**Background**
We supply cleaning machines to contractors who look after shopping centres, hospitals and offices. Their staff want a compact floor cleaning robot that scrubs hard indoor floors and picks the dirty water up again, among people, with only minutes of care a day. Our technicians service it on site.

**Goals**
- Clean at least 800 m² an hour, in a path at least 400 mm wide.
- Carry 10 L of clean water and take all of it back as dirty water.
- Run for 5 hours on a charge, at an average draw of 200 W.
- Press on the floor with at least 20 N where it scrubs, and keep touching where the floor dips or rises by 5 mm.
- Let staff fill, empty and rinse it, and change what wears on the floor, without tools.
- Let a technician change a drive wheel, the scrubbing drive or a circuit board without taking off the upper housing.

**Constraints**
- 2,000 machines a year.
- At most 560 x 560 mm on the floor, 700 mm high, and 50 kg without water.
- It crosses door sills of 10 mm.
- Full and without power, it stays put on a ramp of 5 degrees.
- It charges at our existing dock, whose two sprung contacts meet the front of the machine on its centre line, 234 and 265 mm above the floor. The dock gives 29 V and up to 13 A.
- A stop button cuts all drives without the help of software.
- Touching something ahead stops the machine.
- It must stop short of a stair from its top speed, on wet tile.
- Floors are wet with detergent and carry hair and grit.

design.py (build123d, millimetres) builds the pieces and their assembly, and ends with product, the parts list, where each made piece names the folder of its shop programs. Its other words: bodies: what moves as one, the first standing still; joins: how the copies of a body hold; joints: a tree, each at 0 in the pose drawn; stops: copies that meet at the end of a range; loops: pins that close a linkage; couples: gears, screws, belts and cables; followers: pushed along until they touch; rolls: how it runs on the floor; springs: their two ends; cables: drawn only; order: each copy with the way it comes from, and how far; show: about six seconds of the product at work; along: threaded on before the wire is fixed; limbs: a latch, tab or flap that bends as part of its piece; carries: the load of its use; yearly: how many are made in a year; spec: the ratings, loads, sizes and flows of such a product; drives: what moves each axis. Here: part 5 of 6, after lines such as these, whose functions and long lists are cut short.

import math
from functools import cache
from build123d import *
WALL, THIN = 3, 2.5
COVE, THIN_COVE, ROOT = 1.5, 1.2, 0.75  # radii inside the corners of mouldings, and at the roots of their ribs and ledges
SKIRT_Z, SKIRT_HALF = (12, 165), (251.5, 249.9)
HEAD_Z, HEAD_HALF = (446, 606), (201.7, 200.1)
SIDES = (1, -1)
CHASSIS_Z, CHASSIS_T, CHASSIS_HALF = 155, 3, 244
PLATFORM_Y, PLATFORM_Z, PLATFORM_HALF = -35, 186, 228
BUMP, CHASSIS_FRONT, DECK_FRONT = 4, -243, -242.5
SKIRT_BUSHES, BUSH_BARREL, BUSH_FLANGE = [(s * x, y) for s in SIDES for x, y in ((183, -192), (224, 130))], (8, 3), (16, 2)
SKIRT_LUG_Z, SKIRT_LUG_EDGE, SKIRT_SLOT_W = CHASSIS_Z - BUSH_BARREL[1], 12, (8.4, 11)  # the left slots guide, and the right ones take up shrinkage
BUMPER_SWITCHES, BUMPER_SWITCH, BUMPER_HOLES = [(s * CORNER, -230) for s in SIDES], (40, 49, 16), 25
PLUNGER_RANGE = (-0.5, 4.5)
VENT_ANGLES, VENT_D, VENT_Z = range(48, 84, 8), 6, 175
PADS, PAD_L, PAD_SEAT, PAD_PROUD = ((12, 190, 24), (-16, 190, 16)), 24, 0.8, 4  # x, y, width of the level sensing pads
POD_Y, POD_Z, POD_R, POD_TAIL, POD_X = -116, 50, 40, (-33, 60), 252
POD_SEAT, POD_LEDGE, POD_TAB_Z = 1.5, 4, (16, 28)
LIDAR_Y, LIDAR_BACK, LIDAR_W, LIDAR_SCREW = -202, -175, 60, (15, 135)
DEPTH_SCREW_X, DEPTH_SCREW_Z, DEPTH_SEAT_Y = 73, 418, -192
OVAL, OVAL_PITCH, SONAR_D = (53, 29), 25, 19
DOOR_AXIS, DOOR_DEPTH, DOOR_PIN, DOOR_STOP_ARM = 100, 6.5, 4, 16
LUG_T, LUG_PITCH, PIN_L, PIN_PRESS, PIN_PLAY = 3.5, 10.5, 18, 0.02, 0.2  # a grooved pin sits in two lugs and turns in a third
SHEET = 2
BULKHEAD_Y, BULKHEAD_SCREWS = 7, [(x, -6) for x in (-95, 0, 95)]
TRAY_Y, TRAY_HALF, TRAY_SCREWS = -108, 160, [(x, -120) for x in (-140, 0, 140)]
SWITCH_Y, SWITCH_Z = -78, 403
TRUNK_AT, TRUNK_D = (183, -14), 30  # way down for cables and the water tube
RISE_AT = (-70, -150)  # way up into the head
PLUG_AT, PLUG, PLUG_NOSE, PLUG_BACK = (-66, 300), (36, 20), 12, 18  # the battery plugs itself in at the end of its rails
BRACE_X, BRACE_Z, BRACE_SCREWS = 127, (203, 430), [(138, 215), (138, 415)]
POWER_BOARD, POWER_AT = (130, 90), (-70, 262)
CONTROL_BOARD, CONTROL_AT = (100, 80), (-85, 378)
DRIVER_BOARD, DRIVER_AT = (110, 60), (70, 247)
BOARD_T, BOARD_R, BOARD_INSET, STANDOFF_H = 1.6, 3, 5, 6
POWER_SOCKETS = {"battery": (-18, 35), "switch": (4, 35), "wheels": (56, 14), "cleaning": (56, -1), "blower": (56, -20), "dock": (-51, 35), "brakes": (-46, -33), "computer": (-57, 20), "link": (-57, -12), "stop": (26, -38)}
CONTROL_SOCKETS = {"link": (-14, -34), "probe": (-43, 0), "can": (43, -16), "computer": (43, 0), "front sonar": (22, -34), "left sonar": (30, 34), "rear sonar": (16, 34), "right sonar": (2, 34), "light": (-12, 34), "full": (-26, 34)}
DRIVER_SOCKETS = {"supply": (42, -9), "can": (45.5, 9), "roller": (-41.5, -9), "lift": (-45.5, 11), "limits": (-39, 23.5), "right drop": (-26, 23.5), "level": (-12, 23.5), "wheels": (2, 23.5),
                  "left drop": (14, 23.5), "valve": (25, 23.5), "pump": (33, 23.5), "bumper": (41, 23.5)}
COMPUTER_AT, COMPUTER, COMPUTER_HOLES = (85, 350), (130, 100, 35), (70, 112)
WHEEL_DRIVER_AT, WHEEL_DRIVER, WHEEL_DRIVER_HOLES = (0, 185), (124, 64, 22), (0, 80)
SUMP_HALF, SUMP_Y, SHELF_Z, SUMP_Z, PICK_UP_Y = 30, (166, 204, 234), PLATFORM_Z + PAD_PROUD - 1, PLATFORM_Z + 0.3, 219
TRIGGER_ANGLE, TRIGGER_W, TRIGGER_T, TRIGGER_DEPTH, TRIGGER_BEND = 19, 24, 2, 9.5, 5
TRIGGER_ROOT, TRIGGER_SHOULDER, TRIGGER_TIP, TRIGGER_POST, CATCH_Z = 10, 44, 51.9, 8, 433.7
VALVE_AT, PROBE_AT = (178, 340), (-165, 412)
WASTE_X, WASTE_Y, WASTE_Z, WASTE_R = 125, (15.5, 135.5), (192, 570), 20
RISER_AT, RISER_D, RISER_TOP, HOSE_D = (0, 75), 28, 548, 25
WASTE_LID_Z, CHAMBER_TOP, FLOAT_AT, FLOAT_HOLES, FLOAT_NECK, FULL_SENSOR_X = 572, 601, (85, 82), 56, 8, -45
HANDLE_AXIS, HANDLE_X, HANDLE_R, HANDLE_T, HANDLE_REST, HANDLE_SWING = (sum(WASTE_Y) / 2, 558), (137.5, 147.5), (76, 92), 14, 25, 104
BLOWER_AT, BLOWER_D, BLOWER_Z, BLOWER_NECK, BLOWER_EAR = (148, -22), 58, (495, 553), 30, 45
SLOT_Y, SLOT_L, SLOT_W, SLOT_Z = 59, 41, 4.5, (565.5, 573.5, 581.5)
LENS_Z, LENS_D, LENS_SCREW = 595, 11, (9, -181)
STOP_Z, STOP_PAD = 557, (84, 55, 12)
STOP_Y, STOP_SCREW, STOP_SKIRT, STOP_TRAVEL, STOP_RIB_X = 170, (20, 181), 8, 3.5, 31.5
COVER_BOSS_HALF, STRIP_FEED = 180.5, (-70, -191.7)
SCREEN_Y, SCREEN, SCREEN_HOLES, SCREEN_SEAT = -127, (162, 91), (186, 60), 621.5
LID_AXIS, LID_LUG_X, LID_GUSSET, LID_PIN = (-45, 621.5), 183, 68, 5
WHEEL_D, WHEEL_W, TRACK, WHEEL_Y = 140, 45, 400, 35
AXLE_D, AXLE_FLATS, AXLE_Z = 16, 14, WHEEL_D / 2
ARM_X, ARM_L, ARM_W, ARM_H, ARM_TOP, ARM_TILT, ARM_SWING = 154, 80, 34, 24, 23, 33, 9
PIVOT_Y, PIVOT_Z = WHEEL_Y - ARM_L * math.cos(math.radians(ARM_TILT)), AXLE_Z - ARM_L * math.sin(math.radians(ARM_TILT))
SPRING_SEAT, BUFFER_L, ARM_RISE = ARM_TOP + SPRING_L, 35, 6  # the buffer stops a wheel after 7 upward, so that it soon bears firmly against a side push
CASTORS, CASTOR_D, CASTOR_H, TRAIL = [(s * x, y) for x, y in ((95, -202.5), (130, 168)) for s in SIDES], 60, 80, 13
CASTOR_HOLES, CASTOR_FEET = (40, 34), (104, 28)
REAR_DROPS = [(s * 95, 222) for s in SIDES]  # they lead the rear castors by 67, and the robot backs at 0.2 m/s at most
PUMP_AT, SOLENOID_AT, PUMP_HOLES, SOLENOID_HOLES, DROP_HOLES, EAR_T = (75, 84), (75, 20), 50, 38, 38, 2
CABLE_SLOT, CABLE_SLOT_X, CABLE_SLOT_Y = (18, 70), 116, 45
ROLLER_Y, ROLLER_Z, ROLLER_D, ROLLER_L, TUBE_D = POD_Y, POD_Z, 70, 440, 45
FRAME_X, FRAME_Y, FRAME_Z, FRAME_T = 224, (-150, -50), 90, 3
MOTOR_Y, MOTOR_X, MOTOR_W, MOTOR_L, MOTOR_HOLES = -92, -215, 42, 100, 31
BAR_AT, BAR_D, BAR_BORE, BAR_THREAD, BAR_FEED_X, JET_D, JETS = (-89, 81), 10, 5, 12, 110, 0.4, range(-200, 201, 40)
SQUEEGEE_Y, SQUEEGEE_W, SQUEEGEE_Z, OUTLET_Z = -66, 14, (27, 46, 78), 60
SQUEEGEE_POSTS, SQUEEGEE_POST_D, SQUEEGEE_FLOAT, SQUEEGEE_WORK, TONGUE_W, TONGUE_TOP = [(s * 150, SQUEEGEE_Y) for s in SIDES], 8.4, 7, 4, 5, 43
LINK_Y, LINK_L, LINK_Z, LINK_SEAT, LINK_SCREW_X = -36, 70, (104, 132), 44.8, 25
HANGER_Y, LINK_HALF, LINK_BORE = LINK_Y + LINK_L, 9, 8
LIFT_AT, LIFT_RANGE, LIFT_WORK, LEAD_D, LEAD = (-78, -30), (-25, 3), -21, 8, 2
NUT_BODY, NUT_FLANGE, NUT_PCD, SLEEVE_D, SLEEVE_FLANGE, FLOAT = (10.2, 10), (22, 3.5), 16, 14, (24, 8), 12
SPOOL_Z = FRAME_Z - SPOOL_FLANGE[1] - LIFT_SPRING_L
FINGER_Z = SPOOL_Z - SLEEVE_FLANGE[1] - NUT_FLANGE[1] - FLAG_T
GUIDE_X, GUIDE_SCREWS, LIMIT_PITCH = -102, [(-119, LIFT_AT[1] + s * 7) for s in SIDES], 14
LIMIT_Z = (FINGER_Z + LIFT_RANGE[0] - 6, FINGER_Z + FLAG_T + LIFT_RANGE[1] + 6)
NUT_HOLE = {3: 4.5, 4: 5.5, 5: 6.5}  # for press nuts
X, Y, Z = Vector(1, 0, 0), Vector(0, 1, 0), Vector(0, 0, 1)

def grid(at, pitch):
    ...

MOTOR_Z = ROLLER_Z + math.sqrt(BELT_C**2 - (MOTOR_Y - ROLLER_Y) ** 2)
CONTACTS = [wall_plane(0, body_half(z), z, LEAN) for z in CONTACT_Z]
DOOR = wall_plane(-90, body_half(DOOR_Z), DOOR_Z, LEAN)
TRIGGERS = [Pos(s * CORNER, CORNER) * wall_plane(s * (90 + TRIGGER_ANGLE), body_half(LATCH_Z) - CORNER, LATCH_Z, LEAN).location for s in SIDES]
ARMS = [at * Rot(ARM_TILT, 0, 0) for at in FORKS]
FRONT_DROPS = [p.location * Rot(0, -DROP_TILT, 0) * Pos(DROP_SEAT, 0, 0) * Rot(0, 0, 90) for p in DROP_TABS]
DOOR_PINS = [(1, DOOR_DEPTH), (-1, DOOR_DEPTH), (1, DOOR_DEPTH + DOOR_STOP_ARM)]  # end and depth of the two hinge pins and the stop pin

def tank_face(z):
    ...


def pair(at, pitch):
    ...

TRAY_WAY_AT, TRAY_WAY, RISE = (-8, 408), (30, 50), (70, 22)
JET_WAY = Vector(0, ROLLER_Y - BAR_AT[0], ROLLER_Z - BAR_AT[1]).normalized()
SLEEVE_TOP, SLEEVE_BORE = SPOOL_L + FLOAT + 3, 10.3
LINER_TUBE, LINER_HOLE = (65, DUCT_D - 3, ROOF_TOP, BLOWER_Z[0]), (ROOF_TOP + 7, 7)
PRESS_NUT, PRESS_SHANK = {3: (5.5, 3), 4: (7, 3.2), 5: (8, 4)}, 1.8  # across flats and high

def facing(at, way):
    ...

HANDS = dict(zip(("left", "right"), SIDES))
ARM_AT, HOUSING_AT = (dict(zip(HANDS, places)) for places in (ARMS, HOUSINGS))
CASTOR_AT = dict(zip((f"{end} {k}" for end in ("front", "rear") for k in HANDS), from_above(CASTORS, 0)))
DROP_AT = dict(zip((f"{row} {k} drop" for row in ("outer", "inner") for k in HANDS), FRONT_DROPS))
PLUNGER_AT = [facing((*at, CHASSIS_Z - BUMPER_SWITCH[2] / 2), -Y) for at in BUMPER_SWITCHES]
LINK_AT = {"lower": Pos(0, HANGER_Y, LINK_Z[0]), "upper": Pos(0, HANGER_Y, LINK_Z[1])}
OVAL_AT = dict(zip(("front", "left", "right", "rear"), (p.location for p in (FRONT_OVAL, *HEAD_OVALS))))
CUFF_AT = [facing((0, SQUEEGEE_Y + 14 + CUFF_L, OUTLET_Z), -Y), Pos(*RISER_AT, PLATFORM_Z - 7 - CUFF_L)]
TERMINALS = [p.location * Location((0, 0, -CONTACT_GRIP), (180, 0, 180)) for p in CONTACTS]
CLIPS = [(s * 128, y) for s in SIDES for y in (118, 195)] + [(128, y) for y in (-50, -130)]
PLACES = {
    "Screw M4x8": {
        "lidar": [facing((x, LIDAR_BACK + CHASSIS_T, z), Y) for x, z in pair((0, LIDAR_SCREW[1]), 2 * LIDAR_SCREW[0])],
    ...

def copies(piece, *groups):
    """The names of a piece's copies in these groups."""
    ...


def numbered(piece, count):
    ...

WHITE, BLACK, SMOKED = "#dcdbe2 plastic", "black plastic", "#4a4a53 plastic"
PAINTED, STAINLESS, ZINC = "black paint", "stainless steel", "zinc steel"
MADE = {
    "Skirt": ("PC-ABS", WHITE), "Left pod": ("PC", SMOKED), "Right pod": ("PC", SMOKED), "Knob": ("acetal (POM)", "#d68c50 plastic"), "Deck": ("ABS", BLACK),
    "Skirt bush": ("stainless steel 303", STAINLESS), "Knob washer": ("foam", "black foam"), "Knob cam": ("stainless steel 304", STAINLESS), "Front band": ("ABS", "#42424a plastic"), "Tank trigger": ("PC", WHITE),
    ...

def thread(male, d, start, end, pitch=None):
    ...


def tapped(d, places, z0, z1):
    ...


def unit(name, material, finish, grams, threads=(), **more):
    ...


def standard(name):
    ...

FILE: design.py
HUB_MOTOR = "brushless hub motor 24 V 100 W, 140 x 45, direct drive, sealed bearings, Hall sensors, encoder 4096 and spring-applied brake 3 N m"
CASTOR = "swivel castor, tapped top plate 52 x 46, 60 x 20 polyurethane, 40 kg"
ROLLER_MOTOR = "brushless motor 42 x 100, 24 V 100 W 3000 rpm, with Hall encoder and driver"
LIFT_MOTOR = "worm gearbox motor 24 V 8 W 40:1 with Hall encoder and lead screw Tr8x2"
BLOWER = "brushless wet-duty blower motor 24 V 150 W 15 kPa, with Hall encoder and driver"
STOP_SWITCH = "emergency stop switch 16 mm, push to latch, pull to release, two normally closed contacts, trips and latches at 2 mm of a 4 mm stroke"
BUMPER = "sealed plunger limit switch 40 x 49 x 16, IP67, normally closed, spring return 5 to 12 N, opens at 1.8 mm of a 5 mm stroke"
LIDAR = "2D lidar scanner 270 degrees 25 m, 12 V 2 W"
BOUGHT = {
    "Hub motor stator": unit(HUB_MOTOR, "steel", "steel", 1550), "Hub motor rotor": unit(HUB_MOTOR, "aluminium", "dark grey paint", 850), "Tyre": unit(HUB_MOTOR, "polyurethane", "grey", 230),
    "Castor plate": unit(CASTOR, ZINC, ZINC, 90, tapped(5, grid((0, 0), CASTOR_HOLES), CASTOR_H, CASTOR_H - 5)), "Castor fork": unit(CASTOR, ZINC, ZINC, 68), "Castor wheel": unit(CASTOR, "polyurethane", "grey", 48),
    "Rubber buffer": unit("rubber buffer 15 x 35, stud M4", "rubber", "black rubber", 11, [thread(True, 4, (0, 0, 0), (0, 0, 10))]),
    "Arm bush": unit("flanged plain bush 10 x 12 x 5, flange 18, plastic", "filled PA6", "dark grey plastic", 0.5), "Link bush": unit("flanged plain bush 6 x 8 x 4, flange 12, plastic", "filled PA6", "dark grey plastic", 0.22),
    "Roller motor case": unit(ROLLER_MOTOR, "aluminium", "black paint", 620, tapped(3, grid((0, 0), (MOTOR_HOLES, MOTOR_HOLES)), 0, -6)), "Roller motor rotor": unit(ROLLER_MOTOR, "steel", "steel", 200),
    "Roller pulley": unit("timing pulley HTD 3M, 48 teeth, 9 mm belt, bore 8", "aluminium 6061", "aluminium", 39, [thread(False, 4, (4, 0, 0), (21, 0, 0))]),
    "Motor pulley": unit("timing pulley HTD 3M, 14 teeth, 9 mm belt, bore 5", "aluminium 6061", "aluminium", 6, [thread(False, 4, (2.5, 0, -9.5), (7, 0, -9.5))]),
    "Timing belt": unit("timing belt HTD 3M, 3 mm pitch, 9 wide, endless, 252 long, 84 teeth", "rubber", "black rubber", 5, flexible=True),
    "Roller brush sleeve": unit("microfibre pile sleeve 70 x 45 x 440", "felt", "#6f8fb5 fabric", 130),
    "Bearing inner ring": standard("BEARING 608"), "Bearing outer ring": standard("BEARING 608"), "Lip seal": unit("shaft seal 10 x 18 x 4", "rubber NBR", "black rubber", 2),
    "Lift motor case": unit(LIFT_MOTOR, "zinc", "zinc", 165),
    "Lift screw": unit(LIFT_MOTOR, STAINLESS, STAINLESS, 35, [thread(True, 8, (0, 0, FINGER_Z + LIFT_RANGE[0]), (0, 0, CHASSIS_Z - 27), LEAD)]),
    "Lift nut": unit("flange nut for lead screw Tr8x2", "brass", "brass", 11, [thread(False, LEAD_D, (0, 0, 0), (0, 0, NUT_FLANGE[1] + NUT_BODY[1]), LEAD)]),
    "Limit switch": unit("inductive limit switch, flat, 24 V", "PBT", "yellow plastic", 6),
    "Bumper switch": unit(BUMPER, "aluminium", "grey paint", 80), "Bumper plunger": unit(BUMPER, STAINLESS, STAINLESS, 12),
    "Blower case": unit(BLOWER, "PBT", "dark grey plastic", 260), "Blower impeller": unit(BLOWER, "aluminium", "aluminium", 50),
    "Pump": unit("diaphragm pump 24 V 6 W, 30 to 200 mL/min, with strainer", "PP", "white plastic", 190),
    "Water valve": unit("anti-drip solenoid valve 24 V 2 W, normally closed", "PP", "blue plastic", 60),
    "Drop sensor": unit("infrared time-of-flight drop sensor 5 V, beam 2 degrees, 0.1 to 8 m, 250 Hz, switched output", "ABS", BLACK, 8),
    "Lidar base": unit(LIDAR, "aluminium", "black paint", 170, [thread(False, 4, (x, LIDAR_BACK, z), (x, LIDAR_BACK - 8, z)) for x, z in pair((0, LIDAR_SCREW[1]), 2 * LIDAR_SCREW[0])]),
    "Lidar mirror": unit(LIDAR, "aluminium", "grey paint", 15), "Lidar window": unit(LIDAR, "PC", "clear", 12),
    "Depth camera": unit("structured-light depth camera, USB 5 V 2 W", "PC", BLACK, 95),
    "Colour camera": unit("colour camera module, USB 5 V", "ABS", BLACK, 12, tapped(3, pair((0, LENS_SCREW[1]), 2 * LENS_SCREW[0]), HEAD_Z[1] - WALL, HEAD_Z[1] - WALL - 6)),
    "Ultrasonic sensor": unit("twin ultrasonic sensor, sealed, 5 V", "ABS", "#d6d5de plastic", 18),
    "Touchscreen": unit("7 inch touchscreen with display board, 12 V 4 W", "glass", "#2e2e34 paint", 260),
    "LED strip": unit("LED strip 12 V 6 W, self-adhesive", "silicone", "white plastic", 30), "Speaker": unit("speaker 40 mm 4 ohm 3 W", "steel", BLACK, 22),
    "Emergency stop button": unit(STOP_SWITCH, "PA6", BLACK, 17, [thread(True, 16, (0, 0, 0), (0, 0, -10), 1)]), "Stop plunger": unit(STOP_SWITCH, "PA6", "red plastic", 3),
    "Panel nut": unit("panel nut M16 x 1, 19 across flats", "brass", "nickel", 3, [thread(False, 16, (0, 0, 0), (0, 0, 3), 1)]), "Main switch": unit("main rocker switch 30 A 32 V", "PA6", BLACK, 20),
    "Battery": unit("LiFePO4 battery cassette 25.6 V 42 Ah, with protection board, thermistor and 40 A fuse", "ABS", "#2c4f8a plastic", 9000),
    "Battery socket": unit("floating blind-mate drawer connector, two poles 40 A, snap-in for 2 mm sheet", "PBT", BLACK, 35),
    "Navigation computer": unit("navigation computer with 4G, Wi-Fi and inertial unit, 12 V 15 W", "aluminium", "aluminium", 480),
    "Wheel driver": unit("dual hub motor servo driver 24 V 2 x 15 A, CAN, potted, IP65", "aluminium", "black paint", 300),
    "Tank valve": unit("self-closing tank valve, 6 mm tube, for solvent bonding", "ABS", BLACK, 12), "Valve socket": unit("panel socket for a self-closing valve, 6 mm tube", "acetal", "white plastic", 6),
    "Pick-up": unit("suction foot for a tube of 4 mm bore", "ABS", "white plastic", 1),
    "Level probe": unit("water level probe with three sprung pins, for solvent bonding", "ABS", "brass", 8), "Probe contacts": unit("panel contact block, three poles", "PBT", BLACK, 5),
    "Wide level pad": unit("capacitive level sensor pad 24 x 24 on a foam cushion, self-adhesive", "foam", "white plastic", 1), "Narrow level pad": unit("capacitive level sensor pad 16 x 24 on a foam cushion, self-adhesive", "foam", "white plastic", 1),
    "Waste level sensor": unit("capacitive level sensor 5 V on a self-adhesive foot", "ABS", "white plastic", 16), "Rear infrared sensor": unit("infrared obstacle sensor 5 V, self-adhesive", "ABS", "white plastic", 12),
    "Float valve": unit("float shut-off valve, ball in cage, 30 mm, with two screw ears", "PP", "white plastic", 22), "HEPA filter": unit("HEPA filter panel 70 x 80 x 14", "foam", "white", 18),
    "Filter bag": unit("mesh filter bag with elastic collar, 28 mm", "fabric", "white fabric", 12), "Hose barb": unit("hose barb M4 for 4 mm bore", "brass", "nickel", 3, [thread(True, 4, (0, 0, 0), (0, 0, -2))]),
    "Hose cuff": unit("push-on cuff for a 25 mm suction hose", "rubber EPDM", "black rubber", 7), "Slot grommet": unit("edge grommet 18 x 70 for 3 mm sheet", "rubber EPDM", "black rubber", 3),
    "Trunk grommet": unit("edge grommet 30 for 2 mm sheet", "rubber EPDM", "black rubber", 1.5), "Tray grommet": unit("edge grommet 30 x 50 for 2 mm sheet", "rubber EPDM", "black rubber", 2),
    "Roof grommet": unit("collar grommet 22 x 70 for 2 mm sheet, collar 10 high", "rubber EPDM", "black rubber", 10), "Cable clip": unit("self-adhesive clip for a 2.5 mm lead", "PA6", "white plastic", 0.3),
    **{f"Press nut M{d}": unit(f"press nut M{d}, {flats} across flats, knurled shank {NUT_HOLE[d]} x {PRESS_SHANK}, hardened", STAINLESS, STAINLESS, round(0.07 * d * d, 1), [thread(False, d, (0, 0, high), (0, 0, -PRESS_SHANK))])
       for d, (flats, high) in PRESS_NUT.items()},
    "Push-on washer": unit("toothed push-on retaining washer for a 5 mm stud", STAINLESS, STAINLESS, 0.2, flexible=True),
    "Ring terminal": unit("ring terminal M4, 2.5 mm2", "copper", "tin", 1), "Door magnet": {"bought": "MAGNET 6x3"},
    "Standoff": unit("male-female hexagon standoff M3 x 6 + 5, 5.5 across flats, brass", "brass", "brass", 1.3, [thread(True, 3, (0, 0, 0), (0, 0, -5)), thread(False, 3, (0, 0, STANDOFF_H), (0, 0, STANDOFF_H - 5))]),

    "Shoulder screw": unit("shoulder screw 6 x 6, M5 x 9.5", STAINLESS, STAINLESS, 4.7, [thread(True, 5, (0, 0, 0), (0, 0, -9.5))]),
    **{f"Screw {size}": standard(f"ISO7380 {size}") for size in ("M3x6", "M3x8", "M3x10", "M3x12", "M4x8", "M4x10", "M4x12", "M4x20", "M4x30", "M5x8", "M5x10", "M6x10")},
    "Bar plug": standard("ISO4762 M6x10"), "Battery screw": standard("ISO4762 M4x20"), "Clamp screw": standard("ISO4762 M5x20"), "Tapping screw": standard("TAPPING 3.5x9.5"), "Long tapping screw": standard("TAPPING 3.5x13"),
    "Thumb screw": unit("knurled thumb screw DIN 464 M4 x 10", STAINLESS, STAINLESS, 8.6, [thread(True, 4, (0, 0, 0), (0, 0, -10))]),
    "End plate pin": standard("ISO2338 4x8"), "Post washer": unit("large washer ISO 7093, 4.3 x 12 x 1", STAINLESS, STAINLESS, 0.8), "Lock nut": standard("ISO4032 M5"),
    "Band screw": unit("countersunk screw M3 x 10 with a cross recess, head 6.7", STAINLESS, STAINLESS, 0.7, [thread(True, 3, (0, 0, -1.9), (0, 0, -10))]), "Countersunk screw": standard("ISO10642 M4x12"), "Rail screw": standard("ISO10642 M4x16"), "Set screw": standard("ISO4026 M4x5"), "Contact nut": standard("ISO4032 M4"),
    "Pin clip": standard("DIN6799 8"), "Shaft clip": standard("DIN6799 6"), "Sleeve clip": standard("DIN6799 12"), "Stop pin": standard("ISO2338 8x45"),
    "Hinge pin": unit("grooved pin 4 x 18, half length grooved, ISO 8745", STAINLESS, STAINLESS, 1.8), "Lid pin": unit("grooved pin 5 x 18, half length grooved, ISO 8745", STAINLESS, STAINLESS, 2.8),
}

# ---- What moves

SHAFTS = ["Idle shaft-1", "Roller shaft-1"]
ROLLER_PARTS = ["Roller core-1", "Roller brush sleeve-1", "Roller pulley-1", "Set screw-1", *SHAFTS, *(c for p in ("Roller end", "Shaft clip") for c in numbered(p, 2)), *numbered("Bearing inner ring", 4)]
BODIES = {
    "frame": ["Chassis-1"],
    "skirt": ["Skirt-1", "Left pod-1", "Right pod-1", "Knob washer-1"],
    **{f"{k} plunger": [f"Bumper plunger-{n}"] for n, k in enumerate(HANDS, 1)},
    **{f"{k} arm": [*(f"{p}-{n}" for p in ("Wheel arm", "Axle clamp", "Hub motor stator", "Stop pin")), *copies("Arm bush", f"{k} 1", f"{k} -1"), *copies("Clamp screw", k)] for n, k in enumerate(HANDS, 1)},
    **{f"{k} wheel": [f"Hub motor rotor-{n}", f"Tyre-{n}"] for n, k in enumerate(HANDS, 1)},
    **{f"{k} castor fork": [f"Castor fork-{n}"] for n, k in enumerate(CASTOR_AT, 1)},
    **{f"{k} castor wheel": [f"Castor wheel-{n}"] for n, k in enumerate(CASTOR_AT, 1)},
    **{f"{k} link": [f"Lift link-{n}", *copies("Link bush", f"{k} left", f"{k} right")] for n, k in enumerate(LINK_AT, 1)},
    "cleaning head": [
        "Head frame-1", "End plate-1", "Thumb screw-1", "Roller hood-1", "Spray bar-1", "Bar plug-1", "Hose barb-1", "Motor plate-1", "Roller motor case-1", "Link bracket-1", "Timing belt-1", "Belt guard-1",
        *(c for p in ("Bearing housing", "Bearing cap", "Lip seal", "End plate pin", "Squeegee spring") for c in numbered(p, 2)), *numbered("Bearing outer ring", 4), *copies("Screw M4x8", "hood", "motor plate"), *copies("Screw M6x10", "spray bar"),
        *copies("Screw M4x10", "link bracket"), *copies("Press nut M4", "Head frame-1"), *copies("Lock nut", "left front", "right front"),
        *copies("Screw M3x6", "guard", "motor"), *copies("Screw M3x8", *HANDS), *copies("Shoulder screw", "left front", "right front")],
    "squeegee": ["Squeegee body-1", "Squeegee front lip-1", "Squeegee rear lip-1", "Hose cuff-1", *numbered("Lip strip", 2), *numbered("Post washer", 2), *copies("Push-on washer", *SIDES), *copies("Long tapping screw", "squeegee")],
    "roller": ROLLER_PARTS,
    "roller motor": ["Roller motor rotor-1", "Motor pulley-1", "Set screw-2"],
    "lift spool": ["Lift spool-1"],
    "lift nut": ["Lift nut-1", "Lift sleeve-1", "Lift flag-1", "Sleeve clip-1", *copies("Screw M3x12", "flag")],
    "lift screw": ["Lift screw-1"],
    "impeller": ["Blower impeller-1"],
    "lid": ["Lid-1", *copies("Lid pin", "lid")],
    "door": ["Door-1", "Door magnet-1", *copies("Hinge pin", "door")],
    "waste tank": ["Waste tank-1", "Riser-1", "Filter bag-1", *numbered("Tank baffle", 2), "Waste lid-1", "Lid gasket-1", "Float valve-1", "HEPA filter-1", "Filter cover-1", "Cover gasket-1", *copies("Tapping screw", "float")],
    "tank handle": ["Tank handle-1", *copies("Lid pin", "handle")],
    "stop pad": ["Stop pad-1", "Stop plunger-1"],
    "knob": ["Knob-1", "Knob cam-1", *copies("Push-on washer", "cam")],
    "clean tank": ["Clean tank-1", "Clean tank floor-1", "Fill flap-1", "Flap strip-1", "Tank valve-1", "Pick-up-1", "Level probe-1", "Left tank latch-1", "Right tank latch-1", *numbered("Tank trigger", 2),
                   *copies("Tapping screw", "flap", *HANDS)],
}


def hinge(name, on, moves, at, axis, span=None, **more):
    return {"name": name, "type": "hinge", "on": on, "moves": moves, "at": list(at), "axis": list(axis), **({"range": list(span)} if span else {}), **more}


JOINTS = [
    *(hinge(f"{k} suspension", "frame", f"{k} arm", (s * ARM_X, PIVOT_Y, PIVOT_Z), X, (-ARM_SWING, ARM_RISE), holds_by="load") for k, s in HANDS.items()),  # the floor holds it against its spring
    *(hinge(f"{k} wheel", f"{k} arm", f"{k} wheel", (s * TRACK / 2, WHEEL_Y, AXLE_Z), X) for k, s in HANDS.items()),
    *(hinge(f"{k} castor swivel", "frame", f"{k} castor fork", (*at, CASTOR_H - 10), Z) for k, at in zip(CASTOR_AT, CASTORS)),
    *(hinge(f"{k} castor wheel", f"{k} castor fork", f"{k} castor wheel", (x, y + TRAIL, CASTOR_D / 2), X) for k, (x, y) in zip(CASTOR_AT, CASTORS)),
    {"name": "head lift", "type": "slide", "on": "frame", "moves": "lift nut", "at": [*LIFT_AT, FINGER_Z], "axis": [0, 0, 1], "range": list(LIFT_RANGE)},
    {"name": "head float", "type": "slide", "on": "lift nut", "moves": "lift spool", "at": [*LIFT_AT, SPOOL_Z], "axis": [0, 0, 1], "range": [0, FLOAT], "after": {"head lift": LIFT_WORK}},
    {"name": "squeegee float", "type": "slide", "on": "cleaning head", "moves": "squeegee", "at": [0, SQUEEGEE_Y, FRAME_Z], "axis": [0, 0, 1], "range": [0, SQUEEGEE_FLOAT]},
    hinge("lift screw", "frame", "lift screw", (*LIFT_AT, CHASSIS_Z - 20), Z),
    hinge("lower link", "frame", "lower link", (0, HANGER_Y, LINK_Z[0]), X),
    hinge("upper link", "frame", "upper link", (0, HANGER_Y, LINK_Z[1]), X),
    hinge("head pivot", "lower link", "cleaning head", (0, LINK_Y, LINK_Z[0]), X),
    hinge("roller", "cleaning head", "roller", (0, ROLLER_Y, ROLLER_Z), X),
    hinge("roller motor", "cleaning head", "roller motor", (MOTOR_X, MOTOR_Y, MOTOR_Z), X),
    hinge("blower", "frame", "impeller", (*BLOWER_AT, BLOWER_Z[0] + 20), Z),
    hinge("lid", "frame", "lid", (0, *LID_AXIS), X, (0, 120), holds_by="hand"),
    hinge("door", "frame", "door", DOOR.from_local_coords((DOOR_AXIS, 0, -DOOR_DEPTH)), DOOR.y_dir, (0, 95), holds_by=["Door magnet-1", "Bulkhead-1"]),
    {"name": "bumper", "type": "slide", "on": "frame", "moves": "skirt", "at": [*SKIRT_BUSHES[0], SKIRT_LUG_Z], "axis": [0, 1, 0], "range": [0, BUMP]},  # the switches' own springs push it forward
    *({"name": f"{k} plunger", "type": "slide", "on": "frame", "moves": f"{k} plunger", "at": list(at.position), "axis": [0, 1, 0], "range": list(PLUNGER_RANGE)} for k, at in zip(HANDS, PLUNGER_AT)),
    hinge("knob", "skirt", "knob", (POD_X, POD_Y, POD_Z), X, (-90, 0), holds_by=["Knob washer-1", "Knob-1"]),
    {"name": "stop pad", "type": "slide", "on": "frame", "moves": "stop pad", "at": [0, STOP_Y, STOP_Z], "axis": [0, -1, 0], "range": [0, STOP_TRAVEL]},  # the switch's own spring and latch hold it
    {"name": "waste tank", "type": "slide", "on": "frame", "moves": "waste tank", "at": [*RISER_AT, WASTE_Z[0]], "axis": [0, 0, 1], "range": [0, 450], "comes_out": True, "holds_by": "hand",
     "after": {"lid": 110, "tank handle": 90 - HANDLE_REST}},
    hinge("tank handle", "waste tank", "tank handle", (0, *HANDLE_AXIS), X, (0, HANDLE_SWING), holds_by="hand", after={"lid": 110}),
    {"name": "clean tank", "type": "slide", "on": "frame", "moves": "clean tank", "at": [0, 150, PLATFORM_Z], "axis": [0, 1, 0], "range": [0, 250], "comes_out": True,
     "after": {f"{k} latch": TRIGGER_BEND for k in HANDS}},
]

JOINS = [
    *([c, sheet, "press"] for d in PRESS_NUT for sheet in PLACES[f"Press nut M{d}"] for c in copies(f"Press nut M{d}", sheet)),
    ["Left pod-1", "Skirt-1", "snap"], ["Right pod-1", "Skirt-1", "snap"], ["Knob washer-1", "Left pod-1", "glue"], *([c, "Knob-1", "press"] for c in copies("Push-on washer", "cam")),
    ["Tank trigger-1", "Left tank latch-1", "glue"], ["Tank trigger-2", "Right tank latch-1", "glue"], ["Pick-up-1", "Clean tank floor-1", "glue"],
    ["Trunk grommet-1", "Tower floor-1", "snap"], ["Tray grommet-1", "Board tray-1", "snap"], ["Roof grommet-1", "Tower top-1", "snap"], *([c, "Chassis-1", "glue"] for c in numbered("Cable clip", len(CLIPS))),
    ["Dark panel-1", "Head shell-1", "glue"], ["LED strip-1", "Head shell-1", "glue"],
    ["Sonar bezel-1", "Front shell-1", "glue"], *([c, "Head shell-1", "glue"] for c in numbered("Sonar bezel", 4)[1:] + numbered("Speaker", 2)),
    *([a, b, "glue"] for a, b in zip(numbered("Ultrasonic sensor", 4), numbered("Sonar bezel", 4))),
    ["Stop pad-1", "Stop plunger-1", "glue"],
    ["Battery socket-1", "Tower brace-1", "snap"], ["Screen gasket-1", "Screen bezel-1", "glue"], ["Bezel gasket-1", "Screen bezel-1", "glue"], ["Exhaust duct-1", "Chassis-1", "glue"],
    ["Main switch-1", "Board tray-1", "snap"], ["Clean tank floor-1", "Clean tank-1", "weld"], ["Fill flap-1", "Clean tank-1", "press"], ["Tank valve-1", "Clean tank-1", "glue"], ["Level probe-1", "Clean tank-1", "glue"],
    ["Valve socket-1", "Bulkhead-1", "snap"], ["Probe contacts-1", "Bulkhead-1", "snap"], ["Door magnet-1", "Door-1", "glue"],
    ["Wide level pad-1", "Deck-1", "glue"], ["Narrow level pad-1", "Deck-1", "glue"], ["Rear infrared sensor-1", "Deck-1", "glue"], ["Waste level sensor-1", "Tower top-1", "glue"],
    *([c, "Door-1", "press"] for c in copies("Hinge pin", "door")), *([c, "Lid-1", "press"] for c in copies("Lid pin", "lid")),
    *([c, f"Wheel arm-{n}", "press"] for n, k in enumerate(HANDS, 1) for c in (f"Stop pin-{n}", *copies("Arm bush", f"{k} 1", f"{k} -1"))),
    *([c, f"Lift link-{n}", "press"] for n, k in enumerate(LINK_AT, 1) for c in copies("Link bush", f"{k} left", f"{k} right")),
    *([f"{clip}-{n}", shaft, "snap"] for clip, shafts in (("Pin clip", numbered("Arm pin", 2)), ("Shaft clip", SHAFTS)) for n, shaft in enumerate(shafts, 1)), ["Sleeve clip-1", "Lift sleeve-1", "snap"],
    *([f"Bearing {ring} ring-{n + 1}", seats[n // 2], "press"] for ring, seats in (("inner", SHAFTS), ("outer", numbered("Bearing housing", 2))) for n in range(4)),
    *([f"Lip seal-{n}", f"Bearing housing-{n}", "press"] for n in (1, 2)), *([f"Roller end-{n}", "Roller core-1", "glue"] for n in (1, 2)), ["Roller brush sleeve-1", "Roller core-1", "glue"],
    ["Hose cuff-1", "Squeegee body-1", "press"], ["Hose cuff-2", "Core-1", "press"], *([c, "Chassis-1", "snap"] for c in numbered("Slot grommet", 2)),
    *([c, "Head frame-1", "press"] for c in numbered("End plate pin", 2)), *([c, "Squeegee body-1", "press"] for c in copies("Push-on washer", *SIDES)),
    ["Riser-1", "Waste tank-1", "weld"], *([c, "Waste lid-1", "weld"] for c in numbered("Tank baffle", 2)), ["Filter bag-1", "Riser-1", "press"], ["Tank seal-1", "Core-1", "glue"], ["Lid gasket-1", "Waste lid-1", "press"], ["Waste lid-1", "Waste tank-1", "snap"],
    *([c, "Tank handle-1", "press"] for c in copies("Lid pin", "handle")), ["Cover gasket-1", "Filter cover-1", "press"], ["Filter cover-1", "Waste lid-1", "snap"], ["Blower mount-1", "Blower case-1", "press"],
    ["Blower mount-1", "Blower housing-1", "press"], ["Exhaust liner-1", "Tower top-1", "glue"],
]


# ---- Order of assembly


def put(names, way=None, travel=30):
    return {"put": [names] if isinstance(names, str) else list(names), **({"from": list(way), "travel": travel} if way is not None else {})}


def group(name, *steps):
    return {"group": name, "steps": list(steps)}


def drive(piece, *groups):
    """Screws of one direction go in along their own axis."""
    return put(copies(piece, *groups), Plane(PLACES[piece][groups[0]][0]).z_dir, 20)


def nutted(sheet, *more):
    """A sheet with its nuts pressed in, built aside; it is then put as "@" and its name."""
    ways = {}
    for piece in (f"Press nut M{d}" for d in PRESS_NUT):
        for name, at in zip(copies(piece, sheet), PLACES[piece].get(sheet, [])):
            ways.setdefault(tuple(round(v, 4) for v in Plane(at).z_dir), []).append(name)
    return group(sheet, put(sheet), *(put(names, way, 5) for way, names in ways.items()), *more)


def pivots(end):
    return [step for k in HANDS for step in (drive("Shoulder screw", f"{k} {end}"), drive("Lock nut", f"{k} {end}"))]


def wheel_unit(n, k, s):
    up = Plane(ARM_AT[k]).z_dir
    return [group(
        f"{k} wheel unit", put(f"Wheel arm-{n}"), *(put(copies("Arm bush", f"{k} {side}"), X * side, 10) for side in SIDES), put(f"Wheel spring-{n}", up, 20),
        nutted(f"Left arm cheek-{n}", put(f"Rubber buffer-{n}", -up, 15)), put(f"@Left arm cheek-{n}", up, 100), put(f"Right arm cheek-{n}", -X, 25),
        put(f"Arm pin-{n}", X * s, 55), put(f"Pin clip-{n}", Plane(ARMS[n - 1] * facing((0, 0, 0), X * -s)).x_dir * -1, 20), put(f"Stop pin-{n}", X * -s, 50),
        put([f"Hub motor stator-{n}", f"Hub motor rotor-{n}", f"Tyre-{n}"], -up, 100), put(f"Axle clamp-{n}", -up, 20), drive("Clamp screw", k)),
        put(f"@{k} wheel unit", -Z, 170)]


def castor_unit(n, k):
    return [group(f"{k} castor", put(f"Castor bracket-{n}"), put([f"Castor {part}-{n}" for part in ("plate", "fork", "wheel")], -Z, 20), drive("Screw M5x8", f"{k} castor")), put(f"@{k} castor", -Z, 160)]


def cartridge(n, k, s):
    rings = [[f"Bearing {ring} ring-{2 * n - 1 + i}" for ring in ("inner", "outer")] for i in (0, 1)]
    return [group(f"{k} cartridge", put(f"Bearing housing-{n}"), *(put(r, X * s, 20) for r in rings), put(f"Lip seal-{n}", X * -s, 10), put(SHAFTS[n - 1], X * -s, 40),
                  put(f"Shaft clip-{n}", Plane(HOUSING_AT[k]).x_dir * -1, 25)), put(f"@{k} cartridge", X * s, 50), put(f"Bearing cap-{n}", X * s, 20), drive("Screw M3x8", k)]


def pod(k, s):
    """Hooked in at its tail, then swung shut."""
    return {"put": [f"{k.title()} pod-1"], "turn": {"at": [s * (POD_X - 3), POD_TAIL[0] - POD_LEDGE, POD_Z], "axis": [0, 0, s], "angle": 7}, "path": [[0, -2.5, 0], [s * 30, 0, 0]]}


def sonar_unit(n, k):
    inward = -Plane(OVAL_AT[k]).z_dir
    return [put(f"Sonar bezel-{n}", inward, 20), put(f"Ultrasonic sensor-{n}", inward, 20)]


# Machine screws go in with thread lock, those of the spray bar and its barb with thread sealant
ORDER = [
    nutted("Chassis-1"), put("@Chassis-1"), put(numbered("Slot grommet", 2), Z, 8), put(numbered("Cable clip", len(CLIPS)), -Z, 10),
    put(numbered("Post", 4), Z), drive("Screw M6x10", "post feet"),
    put(["Lidar base-1", "Lidar mirror-1", "Lidar window-1"], -Y, 80), drive("Screw M4x8", "lidar"),
    put("Deck-1", Z, 40), drive("Screw M4x12", "rim"), drive("Screw M4x10", "wells"), put(["Wide level pad-1", "Narrow level pad-1", "Rear infrared sensor-1"], Z),
    nutted("Tower floor-1", put("Trunk grommet-1", Z, 8),
           *(step for n, (k, at) in enumerate(DROP_AT.items(), 1) for step in (put(f"Drop sensor-{n}", -Plane(at).y_dir, 20), drive("Screw M3x8", k)))),
    put("@Tower floor-1", Z), drive("Screw M6x10", "post heads"), put(numbered("Battery rail", 2), Z), drive("Rail screw", ""),
    nutted("Bulkhead-1", put(["Valve socket-1", "Probe contacts-1"], -Y, 20)), put("@Bulkhead-1", Z),
    nutted("Board tray-1", put("Tray grommet-1", -Y, 8), put("Main switch-1", -X), drive("Standoff", "boards")), put("@Board tray-1", Z), drive("Screw M4x8", "tower"),
    nutted("Tower brace-1", put("Battery socket-1", -X)), put("@Tower brace-1", Z, 260), drive("Screw M4x8", "brace front"), drive("Screw M4x8", "brace rear"),
    nutted("Tower top-1", put("Roof grommet-1", Z, 8), put("Waist band-1", -Z), drive("Tapping screw", "band")), put("@Tower top-1", Z), drive("Screw M4x8", "roof"),
    put("Core-1", Z, 300), drive("Screw M4x8", "core"), put("Hose cuff-2", -Z, 40), put("Waste level sensor-1", Z), put("Tank seal-1", Z, 280), put("Exhaust duct-1", Z, 310), put("Exhaust liner-1", Z),
    put(["Blower case-1", "Blower impeller-1"], Z), put("Blower mount-1", Z), put("Blower housing-1", Z, 130), drive("Screw M4x8", "blower"),
    group("head", put("Head shell-1"), *(step for n, k in list(enumerate(OVAL_AT, 1))[1:] for step in sonar_unit(n, k)), *(put(c, X * -s, 20) for c, s in zip(numbered("Speaker", 2), SIDES)),
          put("Colour camera-1", Y, 30), nutted("Stop bracket-1", put(["Emergency stop button-1", "Stop plunger-1"], Y, 30), put("Panel nut-1", -Y, 30)), put("@Stop bracket-1", -Y, 40), drive("Screw M3x8", "head"),
          put("Stop pad-1", Y, 20), put("Dark panel-1", -Y, 220), put("LED strip-1", Z, 25), put("Light ring-1", Z, 30),
          group("top", put("Top cover-1"), put(numbered("Pillar", 4), -Z), drive("Countersunk screw", "cover"),
                put("Lid-1", Z, 20), *(put(c, X * s, PIN_L + 2) for c, s in zip(copies("Lid pin", "lid"), SIDES))),
          put("@top", Z, 190), drive("Long tapping screw", "cover")),
    group("waste tank", put("Waste tank-1"), put("Riser-1", Z, 390), put("Filter bag-1", Z, 180),
          group("waste lid", put("Waste lid-1"), put(numbered("Tank baffle", 2), -Z, 15), put("Lid gasket-1", -Z, 390), put("Float valve-1", -Z, 15), drive("Tapping screw", "float"),
                put("HEPA filter-1", Z), group("filter cover", put("Filter cover-1"), put("Cover gasket-1", -Z)), put("@filter cover", Z)), put("@waste lid", Z, 390),
          put("Tank handle-1", Z, 40), *(put(c, X * s, PIN_L + 2) for c, s in zip(copies("Lid pin", "handle"), SIDES))),
    put("@waste tank", Z, 450), {"put": ["@head"], "path": [[0, 0, 14], [0, 20, 0], [0, 0, 180]]}, drive("Screw M4x8", "pillars"),
    # From here on, each comes off again in service, and all that went in before stays in place
    put(["Lift motor case-1", "Lift screw-1"], -Z, 30), drive("Screw M4x30", "lift motor"),
    nutted("Head frame-1", put("Roller hood-1", -Z, 80), drive("Screw M4x8", "hood"), group("spray bar", put("Spray bar-1"), drive("Bar plug", "")),
           {"put": ["@spray bar"], "turn": {"at": [FRAME_T / 2 - FRAME_X, *BAR_AT], "axis": list(X.cross(JET_WAY)), "angle": 1.8}, "path": [list(X * 10 + JET_WAY * 0.3), list(JET_WAY * 18), [2 * FRAME_X, 0, 0]]},
           drive("Screw M6x10", "spray bar"), put("Hose barb-1", Z, 15),
           put(numbered("End plate pin", 2), X, 10),
           group("squeegee", put("Squeegee body-1"), *(put(c, Y * s, 10) for n, s in enumerate(SIDES, 1) for c in (f"Lip strip-{n}", copies("Push-on washer", s))),
                 put("Hose cuff-1", Y, 25), put(numbered("Squeegee spring", 2), Z, 30)),
           put("@squeegee", -Z, 80), put(numbered("Post washer", 2), Z, 10), drive("Long tapping screw", "squeegee"),
           put("Link bracket-1", Z, 10), drive("Screw M4x10", "link bracket"), put("Motor plate-1", Z, 10), drive("Screw M4x8", "motor plate"),
           put(["Roller motor case-1", "Roller motor rotor-1"], X, 30), drive("Screw M3x6", "motor"),
           *cartridge(2, "right", -1), put(["Roller pulley-1", "Motor pulley-1"], -X, 30), put(numbered("Set screw", 2), Z, 24),
           {"put": ["Timing belt-1"], "in_place": "wound"},  # it is slipped over the pulleys with the motor let down in its slots
           put("Belt guard-1", -X, 25), drive("Screw M3x6", "guard"),
           group("hanger", put("Link hanger-1"), *(step for n, k in enumerate(LINK_AT, 1) for step in (
               group(f"{k} link", put(f"Lift link-{n}"), *(put(copies("Link bush", f"{k} {hand}"), X * -s, 8) for hand, s in HANDS.items())), put(f"@{k} link", -Y, 40))), *pivots("rear")),
           put("@hanger", Y, 40), *pivots("front"),
           group("lift nut", put("Lift sleeve-1"), put("Lift nut-1", -Z, 15), put("Lift flag-1", -Z, 10), drive("Screw M3x12", "flag"), *(put(c, Z, SLEEVE_TOP + 5) for c in ("Lift spring-1", "Lift spool-1", "Press spring-1")),
                 put("Sleeve clip-1", -X, 25)), put("@lift nut", Y, 35)),
    put("@Head frame-1", -Z, 150), drive("Screw M4x8", "hanger"),  # the lift motor is run to draw the nut on to its screw
    group("guide", put("Lift guide-1"), put(numbered("Limit switch", 2), -X, 10), drive("Screw M3x10", "limits")), {"put": ["@guide"], "path": [[-15, 0, 0], [0, 0, -135]]}, drive("Screw M4x8", "guide"),
    *wheel_unit(1, "left", 1), *wheel_unit(2, "right", -1), drive("Screw M5x10", "forks"),
    *(put([f"Bumper switch-{n}", f"Bumper plunger-{n}"], -Z, 160) for n in (1, 2)), drive("Screw M4x20", "bumper"),
    *(step for n, k in enumerate(CASTOR_AT, 1) for step in castor_unit(n, k)), drive("Screw M5x10", "castor feet"),
    put(["Pump-1", "Water valve-1", "Wheel driver-1", *numbered("Drop sensor", 6)[len(FRONT_DROPS):]], -Z, 160), drive("Screw M3x6", "units"),
    # The skirt rises past the belt guard, moves over it, and is tipped up into place
    {"put": ["Skirt-1"], "turn": {"at": [-216, -182, SKIRT_Z[1]], "axis": [-0.6, 0.8, 0], "angle": 2.5}, "path": [[-9.2, -6.9, 0], [0, 0, -170]]},
    put(numbered("Skirt bush", 4), -Z, 160), drive("Screw M4x10", "skirt"),
    put("Navigation computer-1", -Y), drive("Screw M4x8", "computer"), put(["Power board-1", "Controller board-1", "Cleaning driver board-1"], -Y), put(copies("Screw M3x6", "boards"), -Y, 150),
    group("screen", put("Screen bezel-1"), put(["Screen gasket-1", "Bezel gasket-1"], -Z), put("Touchscreen-1", -Z, 30), drive("Tapping screw", "screen")), put("@screen", Z, 40), drive("Tapping screw", "bezel"),
    put("Battery-1", -X, 380), drive("Battery screw", ""),
    group("front shell", put("Front shell-1"), *sonar_unit(1, "front"), put("Depth camera-1", Y, 50), drive("Tapping screw", "depth camera"),
          put(numbered("Charging contact", 2), CONTACTS[0].z_dir, 10), drive("Countersunk screw", "contacts"), put(numbered("Ring terminal", 2), -CONTACTS[0].z_dir, 12), drive("Contact nut", "first"), drive("Contact nut", "lock"),
          group("door", put("Door-1"), put("Door magnet-1", -DOOR.z_dir, 10)), put("@door", DOOR.z_dir, 20), *(put(c, DOOR.y_dir * s, PIN_L + 0.3) for c, (s, _) in zip(copies("Hinge pin", "door"), DOOR_PINS))),
    put("@front shell", -Y, 270), put("Front band-1", -Y, 220), drive("Band screw", "front left", "front right"), drive("Band screw", "left"), drive("Band screw", "right"),
    group("roller", put("Roller core-1"), put("Roller brush sleeve-1", X, ROLLER_L + 10), put("Roller end-1", X, 40), put("Roller end-2", -X, 40)), put("@roller", X, ROLLER_L + 40),
    put("Squeegee front lip-1", X, ROLLER_L + 40), put("Squeegee rear lip-1", X, ROLLER_L + 40),
    group("idle end", put("End plate-1"), *cartridge(1, "left", 1)), put("@idle end", X, 70), drive("Thumb screw", ""),
    *(pod(k, s) for k, s in HANDS.items()),
    put("Knob washer-1", X, 10), put("Knob-1", X, 20), *({"put": names, "path": [[-5, 0, 0], [0, 0, -90]]} for names in (["Knob cam-1"], copies("Push-on washer", "cam"))),
    group("clean tank", put("Clean tank-1"), put(["Tank valve-1", "Level probe-1"], -Y, 30), group("tank floor", put("Clean tank floor-1"), put("Pick-up-1", Z)), put("@tank floor", -Z, 30),
          put("Fill flap-1", Z, 12), put("Flap strip-1", Z, 12), drive("Tapping screw", "flap"),
          *(step for n, (k, s) in enumerate(HANDS.items(), 1) for step in (
              group(f"{k} latch", put(f"{k.title()} tank latch-1"), put(f"Tank trigger-{n}", X * -s, 30)), put(f"@{k} latch", X * s, 60), drive("Tapping screw", k)))),
    put("@clean tank", Y, 270),
]

# ---- Cables and hoses
# Their plugs, hose clips and the ties that bundle them are left off, and so is the slack of 100 by which the screen's leads let it lift out

HEAD = "cleaning head"
RED, WATER = "red rubber", "clear"


def cable(d, *corners, finish="black rubber"):
    """Straight runs with bends of four diameters where there is room. A corner is on the frame, unless it ends in a body's name."""
    points, bodies = [Vector(*tuple(c)[:3]) for c in corners], [c[3] if len(tuple(c)) > 3 else "frame" for c in corners]
    legs = [q - p for p, q in zip(points, points[1:])]
    runs = [0, *(4 * d * math.tan(math.radians(a.get_angle(b)) / 2) for a, b in zip(legs, legs[1:])), 0]
    room = [min(1, 0.97 * leg.length / (a + b + 0.01)) for leg, a, b in zip(legs, runs, runs[1:])]
    ways = [leg.normalized() for leg in legs]
    through = [(bodies[0], points[0], ways[0])]
    for k in range(1, len(legs)):
        run = runs[k] * min(room[k - 1], room[k])
        through += [(bodies[k], points[k] - ways[k - 1] * run, ways[k - 1]), (bodies[k], points[k] + ways[k] * run, ways[k])]
    through.append((bodies[-1], points[-1], ways[-1]))
    return {"d": d, "finish": finish, "through": [[body, [round(v, 2) for v in at], [round(v, 4) for v in way]] for body, at, way in through]}


def plugged(board, sockets, name, y, across=0, up=0):
    """A lead's way out of a socket on the tray, as far forward as y."""
    x, z = board[0] + sockets[name][0] + across, board[1] + sockets[name][1] + up
    return [(x, TRAY_Y - STANDOFF_H - BOARD_T - 1, z), (x, y, z)]


def power(name, y, across=0, up=0):
    return plugged(POWER_AT, POWER_SOCKETS, name, y, across, up)


def control(name, y):
    return plugged(CONTROL_AT, CONTROL_SOCKETS, name, y)


def driver(name, front, across=0):
    """A lead's way out of a socket at the cleaning driver's edge, and then forward."""
    u, v = DRIVER_SOCKETS[name]
    way = Z if v > DRIVER_BOARD[1] / 3 else X * math.copysign(1, u)
    at = Vector(DRIVER_AT[0] + u + across, TRAY_Y - STANDOFF_H - BOARD_T - 3.2, DRIVER_AT[1] + v)
    out = at + way * (14 + (DRIVER_BOARD[1] / 2 - v if way == Z else DRIVER_BOARD[0] / 2 - abs(u)))
    return [tuple(at), tuple(out), (out.X, front, out.Z)]


def upright(x, y, z0, z1):
    return [(x, y, z0), (x, y, z1)]


def trunk(lane, lead, y, level):
    """A lead goes on round the tray's left edge, down its lane of the trunk, and back to y under the deck. Nine lanes lie in an outer ring, the thin leads' in an inner."""
    r, a = 10 if lane < 9 else 4, math.radians(40 * lane)
    u, v = TRUNK_AT[0] + r * math.cos(a), TRUNK_AT[1] + r * math.sin(a)
    return [*lead, *((u, *end[1:]) for end in lead[-1:]), *upright(u, v, 226 + lane, level), (u, y, level)]


def slot(side, y, z0, z1):
    return upright(side * CABLE_SLOT_X, y, z0, z1)


def rise(across, z0, z1, back=0):
    return upright(RISE_AT[0] + across, RISE_AT[1] + back, z0, z1)


def bumper_end(n, across):
    (x, y), (_, length, h) = BUMPER_SWITCHES[n], BUMPER_SWITCH
    return [(x + across, y + length - 7 + back, CHASSIS_Z - h / 2) for back in (24, 0)]


def sonar_end(k, side):
    return (OVAL_AT[k] * Pos(side * (OVAL[0] - 6) / 2, 0, -10)).position


PORT_Y, PORT_TOP, PORT_BOTTOM = TRAY_Y - 14, COMPUTER_AT[1] + COMPUTER[1] / 2, COMPUTER_AT[1] - COMPUTER[1] / 2
AXLE_END = ARM_X - ARM_W / 2 - 3
WAY_X, PIPE_Z, SCREEN_PORT, DRIVER_PORT = TRAY_WAY_AT[0], CHASSIS_Z - 28, SCREEN_SEAT - 12, CHASSIS_Z - WHEEL_DRIVER[2]

# Rails
#   25.6 V, 30 A: battery, main switch and fuse on the power board; 13 A from the charging contacts through a 20 A fuse and an ideal diode, straight to the battery
#   25.6 V, 30 A: two 35 A relays in series, each with its own contact of the stop button and its own output of the controller; they feed wheel driver (15 A fuse), cleaning driver (15 A), blower (10 A) and brakes (2 A)
#     At a start the first relay charges the drivers through 6.8 ohm, the second closes, the wheel driver boots and holds, and only then the brakes lift; either stop contact opens the resistor's path too
#   12 V, 3 A: converter on the power board, for computer, touchscreen, lidar, LED strip, relay coils and controller
#   5 V, 1 A, and 3.3 V: converter and regulator on the controller and on the cleaning driver, for their sensors; the cameras take 5 V from the computer's USB
# Loads and inputs, each with its own cable
#   hub motors with their encoders, 6.5 A peak each: wheel driver, on CAN
#   their brakes, 0.4 A each: a third relay on the power board, with its own output of the controller; the stop button drops it too
#   bumper switches, closed at rest and in series: cleaning driver, which stops the wheels over CAN
#   roller motor, 10 A peak, with speed input and Hall output; lift motor, 2 A, on an H-bridge, with its Hall encoder; pump and valve on low-side switches: cleaning driver, on CAN
#   limit switches, which share a 1 A fuse with pump and valve, drop sensors, level pads and rear infrared sensor: cleaning driver
#   blower, 6 A, with speed input and Hall output; stop button, four cores: power board, linked to the controller
#   ultrasonic sensors, level probe, waste level sensor and LED strip: controller
#   lidar, cameras and touchscreen: computer; speakers: the touchscreen's board
CABLES = [
    *(cable(4.5, *((x, y, PLUG_AT[1] + 4 * s) for x, y in ((BRACE_X + SHEET + PLUG_BACK, PLUG_AT[0]), (170, PLUG_AT[0]), (170, -154 + 4 * s))), *power("battery", -154 + 4 * s, 3.6 * s)[::-1], finish=finish)
      for s, finish in ((1, RED), (-1, "black rubber"))),
    *(cable(4.5, (22 - TRAY_HALF, SWITCH_Y, SWITCH_Z + 4 * s), (WAY_X - 7, SWITCH_Y, SWITCH_Z + 4 * s), (WAY_X - 7, -138 - 3 * s, SWITCH_Z + 4 * s), (WAY_X - 7, -138 - 3 * s, 335), *power("switch", -138 - 3 * s, -3.6 * s)[::-1], finish=RED) for s in SIDES),
    *(cable(3.5, *power("dock", -172 - 3 * s, up=s * 2.5), (at * Pos(50, 0, 2.3)).position, (at * Pos(17, 0, 2.3)).position, finish=finish) for at, s, finish in zip(TERMINALS, (-1, 1), ("black rubber", RED))),
    cable(6, *trunk(0, power("wheels", -146), 73, 170), *slot(1, 73, 170, 98), *upright(25, 170, 98, DRIVER_PORT)),
    cable(6, *power("cleaning", -168), *driver("supply", -168)[::-1]),
    cable(4, *control("can", -168), *driver("can", -160)[::-1]),
    cable(3, *trunk(1, driver("wheels", -144), 35, 179), *slot(1, 35, 179, 110), *upright(10, 170, 110, DRIVER_PORT)),
    *(cable(6, *upright(s * 45, 165, DRIVER_PORT, 80), (s * 88, 90, 74), (s * 92, WHEEL_Y, AXLE_Z, f"{k} arm"), (s * AXLE_END, WHEEL_Y, AXLE_Z, f"{k} arm")) for k, s in HANDS.items()),
    *(cable(2.5, *trunk(lane, power("brakes", -138 - 2 * s, 2.5 * s), y, 164), *slot(s, y, 164, 98), (s * 110, WHEEL_Y, AXLE_Z + 5, f"{k} arm"), (s * AXLE_END, WHEEL_Y, AXLE_Z + 5, f"{k} arm"))
      for (k, s), lane, y in zip(HANDS.items(), (2, 8), (58, 14))),
    cable(5, *trunk(6, driver("roller", -160), 20, 179), *slot(-1, 20, 179, 96), (-124, -22, 96), (-126, -45, MOTOR_Z, HEAD), (-126, MOTOR_Y + MOTOR_W / 2, MOTOR_Z, HEAD)),
    cable(3.5, *trunk(4, driver("lift", -150), 29, 174), *slot(-1, 29, 174, 142.4), (LIFT_AT[0] - 9, 29, 142.4)),
    *(cable(2.5, *trunk(lane, driver("limits", -141, 1.3 * s), 35 + 1.5 * s, 168), *slot(-1, 35 + 1.5 * s, 168, 125 - 3 * s), *upright(GUIDE_X - 5, 4 + 3 * s, 116 - 4 * s, z), (GUIDE_X - 5, LIFT_AT[1] + 11, z))
      for s, z, lane in zip(SIDES, LIMIT_Z, (9, 10))),
    cable(2.5, *trunk(3, driver("pump", -139), 51, 168), *slot(1, 51, 168, 140), (106, 120, 135), (PUMP_AT[0] + 16, 120, 135)),
    cable(2.5, *trunk(11, driver("valve", -139), 44, 173), *slot(1, 44, 173, 143), (104, 24, 143), (SOLENOID_AT[0] + 15, 24, 143)),
    *(cable(2.5, *driver(f"{k} drop", y, across * s), *((DROP_AT[f"{row} {k} drop"] * Pos(0, v, -8)).position for v in (-24, -7))) for k, s in HANDS.items() for row, y, across in (("outer", -180, 2.6), ("inner", -190, 0))),
    cable(2.5, *trunk(17, driver("bumper", -133), 30, 164), *slot(1, 30, 164, 147), (128, 22, 147), (128, -20, 152), (128, -145, 152), *bumper_end(0, 3)),
    cable(2.5, *bumper_end(0, -3)[::-1], *bumper_end(1, 0)),
    *(cable(2.5, *trunk(lane, driver(f"{k} drop", -141, -2.6 * s), y, 165), *slot(s, y, 165, 144), (s * 128, 90, 152), (s * 128, 205, 152), (s * 126, at[1], 146), (at[0] + s * 14, at[1], 146))
      for (k, s), at, lane, y in zip(HANDS.items(), REAR_DROPS, (12, 13), (65, 40))),
    *(cable(2, *trunk(14 + k, driver("level", -137, 2.2 * k), 86 + 2.2 * k, 179), (72 + 2.2 * k, 86 + 2.2 * k, 179), (72 + 2.2 * k, 172 + 2.2 * k, 179), *upright(x, y, 172, PLATFORM_Z - 0.8)) for k, (x, y, _) in enumerate(PADS)),
    cable(2, *trunk(16, driver("level", -137, -2.2), 90.4, 179), (76.4, 90.4, 179), (76.4, 176.4, 179), (0, 212, VENT_Z), (0, PLATFORM_HALF + COVE, VENT_Z)),
    cable(4, *trunk(5, upright(130, PORT_Y, PORT_BOTTOM, 280), 15, 174), *slot(1, 15, 174, 142), (100, -112, 146), (0, -150, 121.5), (0, LIDAR_BACK, 121.5)),
    cable(6, *power("link", -140), (-104, -140, 284), *control("link", -140)[::-1]),
    cable(4, *power("computer", -164), (-10, -164, 284), (24, PORT_Y - 8, 284), (24, PORT_Y - 8, PORT_BOTTOM)),
    cable(3, *control("computer", -128), (COMPUTER_AT[0] - COMPUTER[0] / 2, -128, CONTROL_AT[1])),
    cable(3, *control("probe", -135), (-170, -125, 428), (-170, -60, 428), (PROBE_AT[0], -25, PROBE_AT[1]), (PROBE_AT[0], BULKHEAD_Y - 9, PROBE_AT[1])),
    cable(3, *control("front sonar", -160), sonar_end("front", -1) - X * 40, sonar_end("front", -1)),
    cable(3, *control("left sonar", -144), *rise(14, 436, 486, 6), (120, -150, 486), (191, -80, 486), sonar_end("left", -1)),

    cable(3, *control("rear sonar", -144), *rise(2, 436, 494, 6), (-177, -80, 494), (-177, 122, 494), (-100, 191, 486), sonar_end("rear", 1)),
    cable(3, *control("right sonar", -144), *rise(-10, 436, 478, 6), (-191, -80, 486), sonar_end("right", 1)),
    cable(2.5, *control("light", -150), *rise(-18, 436, 520), *upright(*STRIP_FEED, 570, HEAD_Z[1] + 7)),
    cable(3, *control("full", -144), *rise(-25, 436, 506, 4), (FULL_SENSOR_X, -60, 506), (FULL_SENSOR_X, 0, 506)),
    cable(4, *power("stop", -182), *rise(-28, 400, 525, -4), (-177, -80, 540), (-177, 110, STOP_Z), (-145, 154, STOP_Z), (-7, 154, STOP_Z)),
    cable(5, *power("blower", -176), (-50, -176, 400), *rise(9, 432, 472, -4), (-62, -100, 472), (80, BLOWER_AT[1], LINER_HOLE[0]), *upright(BLOWER_AT[0] + 6, BLOWER_AT[1], LINER_HOLE[0], BLOWER_Z[0])),
    cable(5, *rise(28, SCREEN_PORT, 424, 2), *upright(40, PORT_Y, 424, PORT_TOP)),
    cable(3.5, (0, -176, LENS_Z - 3), (0, -160, LENS_Z - 3), *rise(20, 520, 434, -5), (10, -160, 434), *upright(58, PORT_Y, 430, PORT_TOP)),
    cable(3.5, (30, DEPTH_SEAT_Y + 2, 400), (30, -170, 400), (85, -160, 420), *upright(85, PORT_Y, 420, PORT_TOP)),
    *(cable(2.5, (s * 188, SLOT_Y - 11, SLOT_Z[1]), (s * 188, -80, SLOT_Z[1]), *upright(s * 40, SCREEN_Y + 12, 585, SCREEN_PORT)) for s in SIDES),
    # Water: pick-up, tank valve, pump, solenoid valve, spray bar
    cable(6, *((*at, "clean tank") for at in (*upright(0, PICK_UP_Y, SUMP_Z + THIN + 7, 235), (150, 170, 270), *((VALVE_AT[0], y, z) for y, z in ((100, 325), (65, VALVE_AT[1]), (tank_face(VALVE_AT[1]) + 18, VALVE_AT[1]))))), finish=WATER),
    cable(6, (VALVE_AT[0], BULKHEAD_Y - 17, VALVE_AT[1]), *upright(VALVE_AT[0], -44, VALVE_AT[1], 298), *trunk(7, [], 24, 170), *slot(1, 24, 170, PIPE_Z), (PUMP_AT[0] + 9, 38, PIPE_Z), (PUMP_AT[0] + 9, PUMP_AT[1] - 20, PIPE_Z), finish=WATER),
    cable(6, (PUMP_AT[0] - 9, PUMP_AT[1] - 20, PIPE_Z), (SOLENOID_AT[0] - 9, SOLENOID_AT[1] + 13, PIPE_Z), finish=WATER),
    cable(6, (SOLENOID_AT[0] - 9, SOLENOID_AT[1] - 13, PIPE_Z), (SOLENOID_AT[0] - 9, -25, PIPE_Z), (62, -75, 128), (BAR_FEED_X, BAR_AT[0], 130, HEAD), (BAR_FEED_X, BAR_AT[0], BAR_AT[1] + 14, HEAD), finish=WATER),
    # The suction hose stretches from the squeegee to the core's spigot
    {"d": HOSE_D + 3, "finish": "grey rubber", "through": [["squeegee", list(CUFF_AT[0].position), [0, 1, 0]], ["frame", list(CUFF_AT[1].position), [0, 0, 1]]]},
]

product = {
    "name": "Commercial floor cleaning robot, indoor scrubber",
    "yearly": 2000,
    "pieces": {**{name: {"folder": name.lower().replace(" ", "_"), "material": material, "finish": finish} for name, (material, finish) in MADE.items()}, **BOUGHT},
    "bodies": BODIES,
    "joins": JOINS,
    "joints": JOINTS,
    "stops": [
        *({"joint": f"{k} suspension", "at": at, "between": [f"{a}-{n}", f"{b}-{n}"]} for n, k in enumerate(HANDS, 1) for at, a, b in ((-ARM_SWING, "Stop pin", "Left arm cheek"), (ARM_RISE, "Wheel arm", "Rubber buffer"))),
        *({"joint": "head lift", "at": at, "between": ["Lift flag-1", "Lift guide-1"]} for at in LIFT_RANGE),
        {"joint": "head float", "at": 0, "between": ["Lift spool-1", "Lift sleeve-1"]}, {"joint": "head float", "at": FLOAT, "between": ["Lift spool-1", "Sleeve clip-1"]},
        {"joint": "squeegee float", "at": 0, "between": ["Post washer-1", "Head frame-1"]}, {"joint": "squeegee float", "at": SQUEEGEE_FLOAT, "between": ["Squeegee body-1", "Head frame-1"]},
        {"joint": "waste tank", "at": 0, "between": ["Waste tank-1", "Core-1"]}, {"joint": "tank handle", "at": 0, "between": ["Tank handle-1", "Waste tank-1"]},
        {"joint": "bumper", "at": 0, "between": ["Skirt-1", "Skirt bush-1"]}, {"joint": "bumper", "at": BUMP, "between": ["Skirt-1", "Chassis-1"]},
        *({"joint": f"{k} plunger", "at": at, "between": [f"Bumper plunger-{n}", f"Bumper switch-{n}"]} for n, k in enumerate(HANDS, 1) for at in PLUNGER_RANGE),
        {"joint": "door", "at": 95, "between": ["Hinge pin-3", "Front shell-1"]},
        {"joint": "stop pad", "at": 0, "between": ["Stop plunger-1", "Emergency stop button-1"]}, {"joint": "stop pad", "at": STOP_TRAVEL, "between": ["Stop pad-1", "Head shell-1"]},
        *({"joint": "knob", "at": at, "between": ["Knob cam-1", "Left pod-1"]} for at in (-90, 0)),
    ],
    "limbs": [{"name": f"{k} latch", "of": f"Tank trigger-{n}", "box": [[-TRIGGER_W, TRIGGER_ROOT, -TRIGGER_DEPTH - TRIGGER_T - 1], [TRIGGER_W, TRIGGER_TIP + 1, 1 - TRIGGER_DEPTH]],
               "at": list((at * Pos(0, TRIGGER_ROOT, -TRIGGER_DEPTH - TRIGGER_T / 2)).position), "axis": list(Plane(at).x_dir), "range": [0, TRIGGER_BEND]} for n, (k, at) in enumerate(zip(HANDS, TRIGGERS), 1)],
    "loops": [{"between": ["upper link", "cleaning head"], "at": [0, LINK_Y, LINK_Z[1]], "axis": [1, 0, 0]},
              {"type": "slot", "between": ["lift spool", "cleaning head"], "at": [*LIFT_AT, FRAME_Z + FRAME_T / 2], "axis": [1, 0, 0], "along": [0, 1, 0]}],
    "followers": [{"joint": "head float", "between": ["Lift spool-1", "Lift sleeve-1"], "toward": -1},
                  *({"joint": f"{k} plunger", "between": [f"Bumper plunger-{n}", "Skirt-1"], "toward": -1} for n, k in enumerate(HANDS, 1))],
    "couples": [
        {"follows": "lift screw", "drive": "head lift", "ratio": -360 / LEAD, "between": ["Lift screw-1", "Lift nut-1"]},
        {"follows": "roller motor", "drive": "roller", "between": ["Motor pulley-1", "Roller pulley-1"], "belt": "Timing belt-1"},
    ],
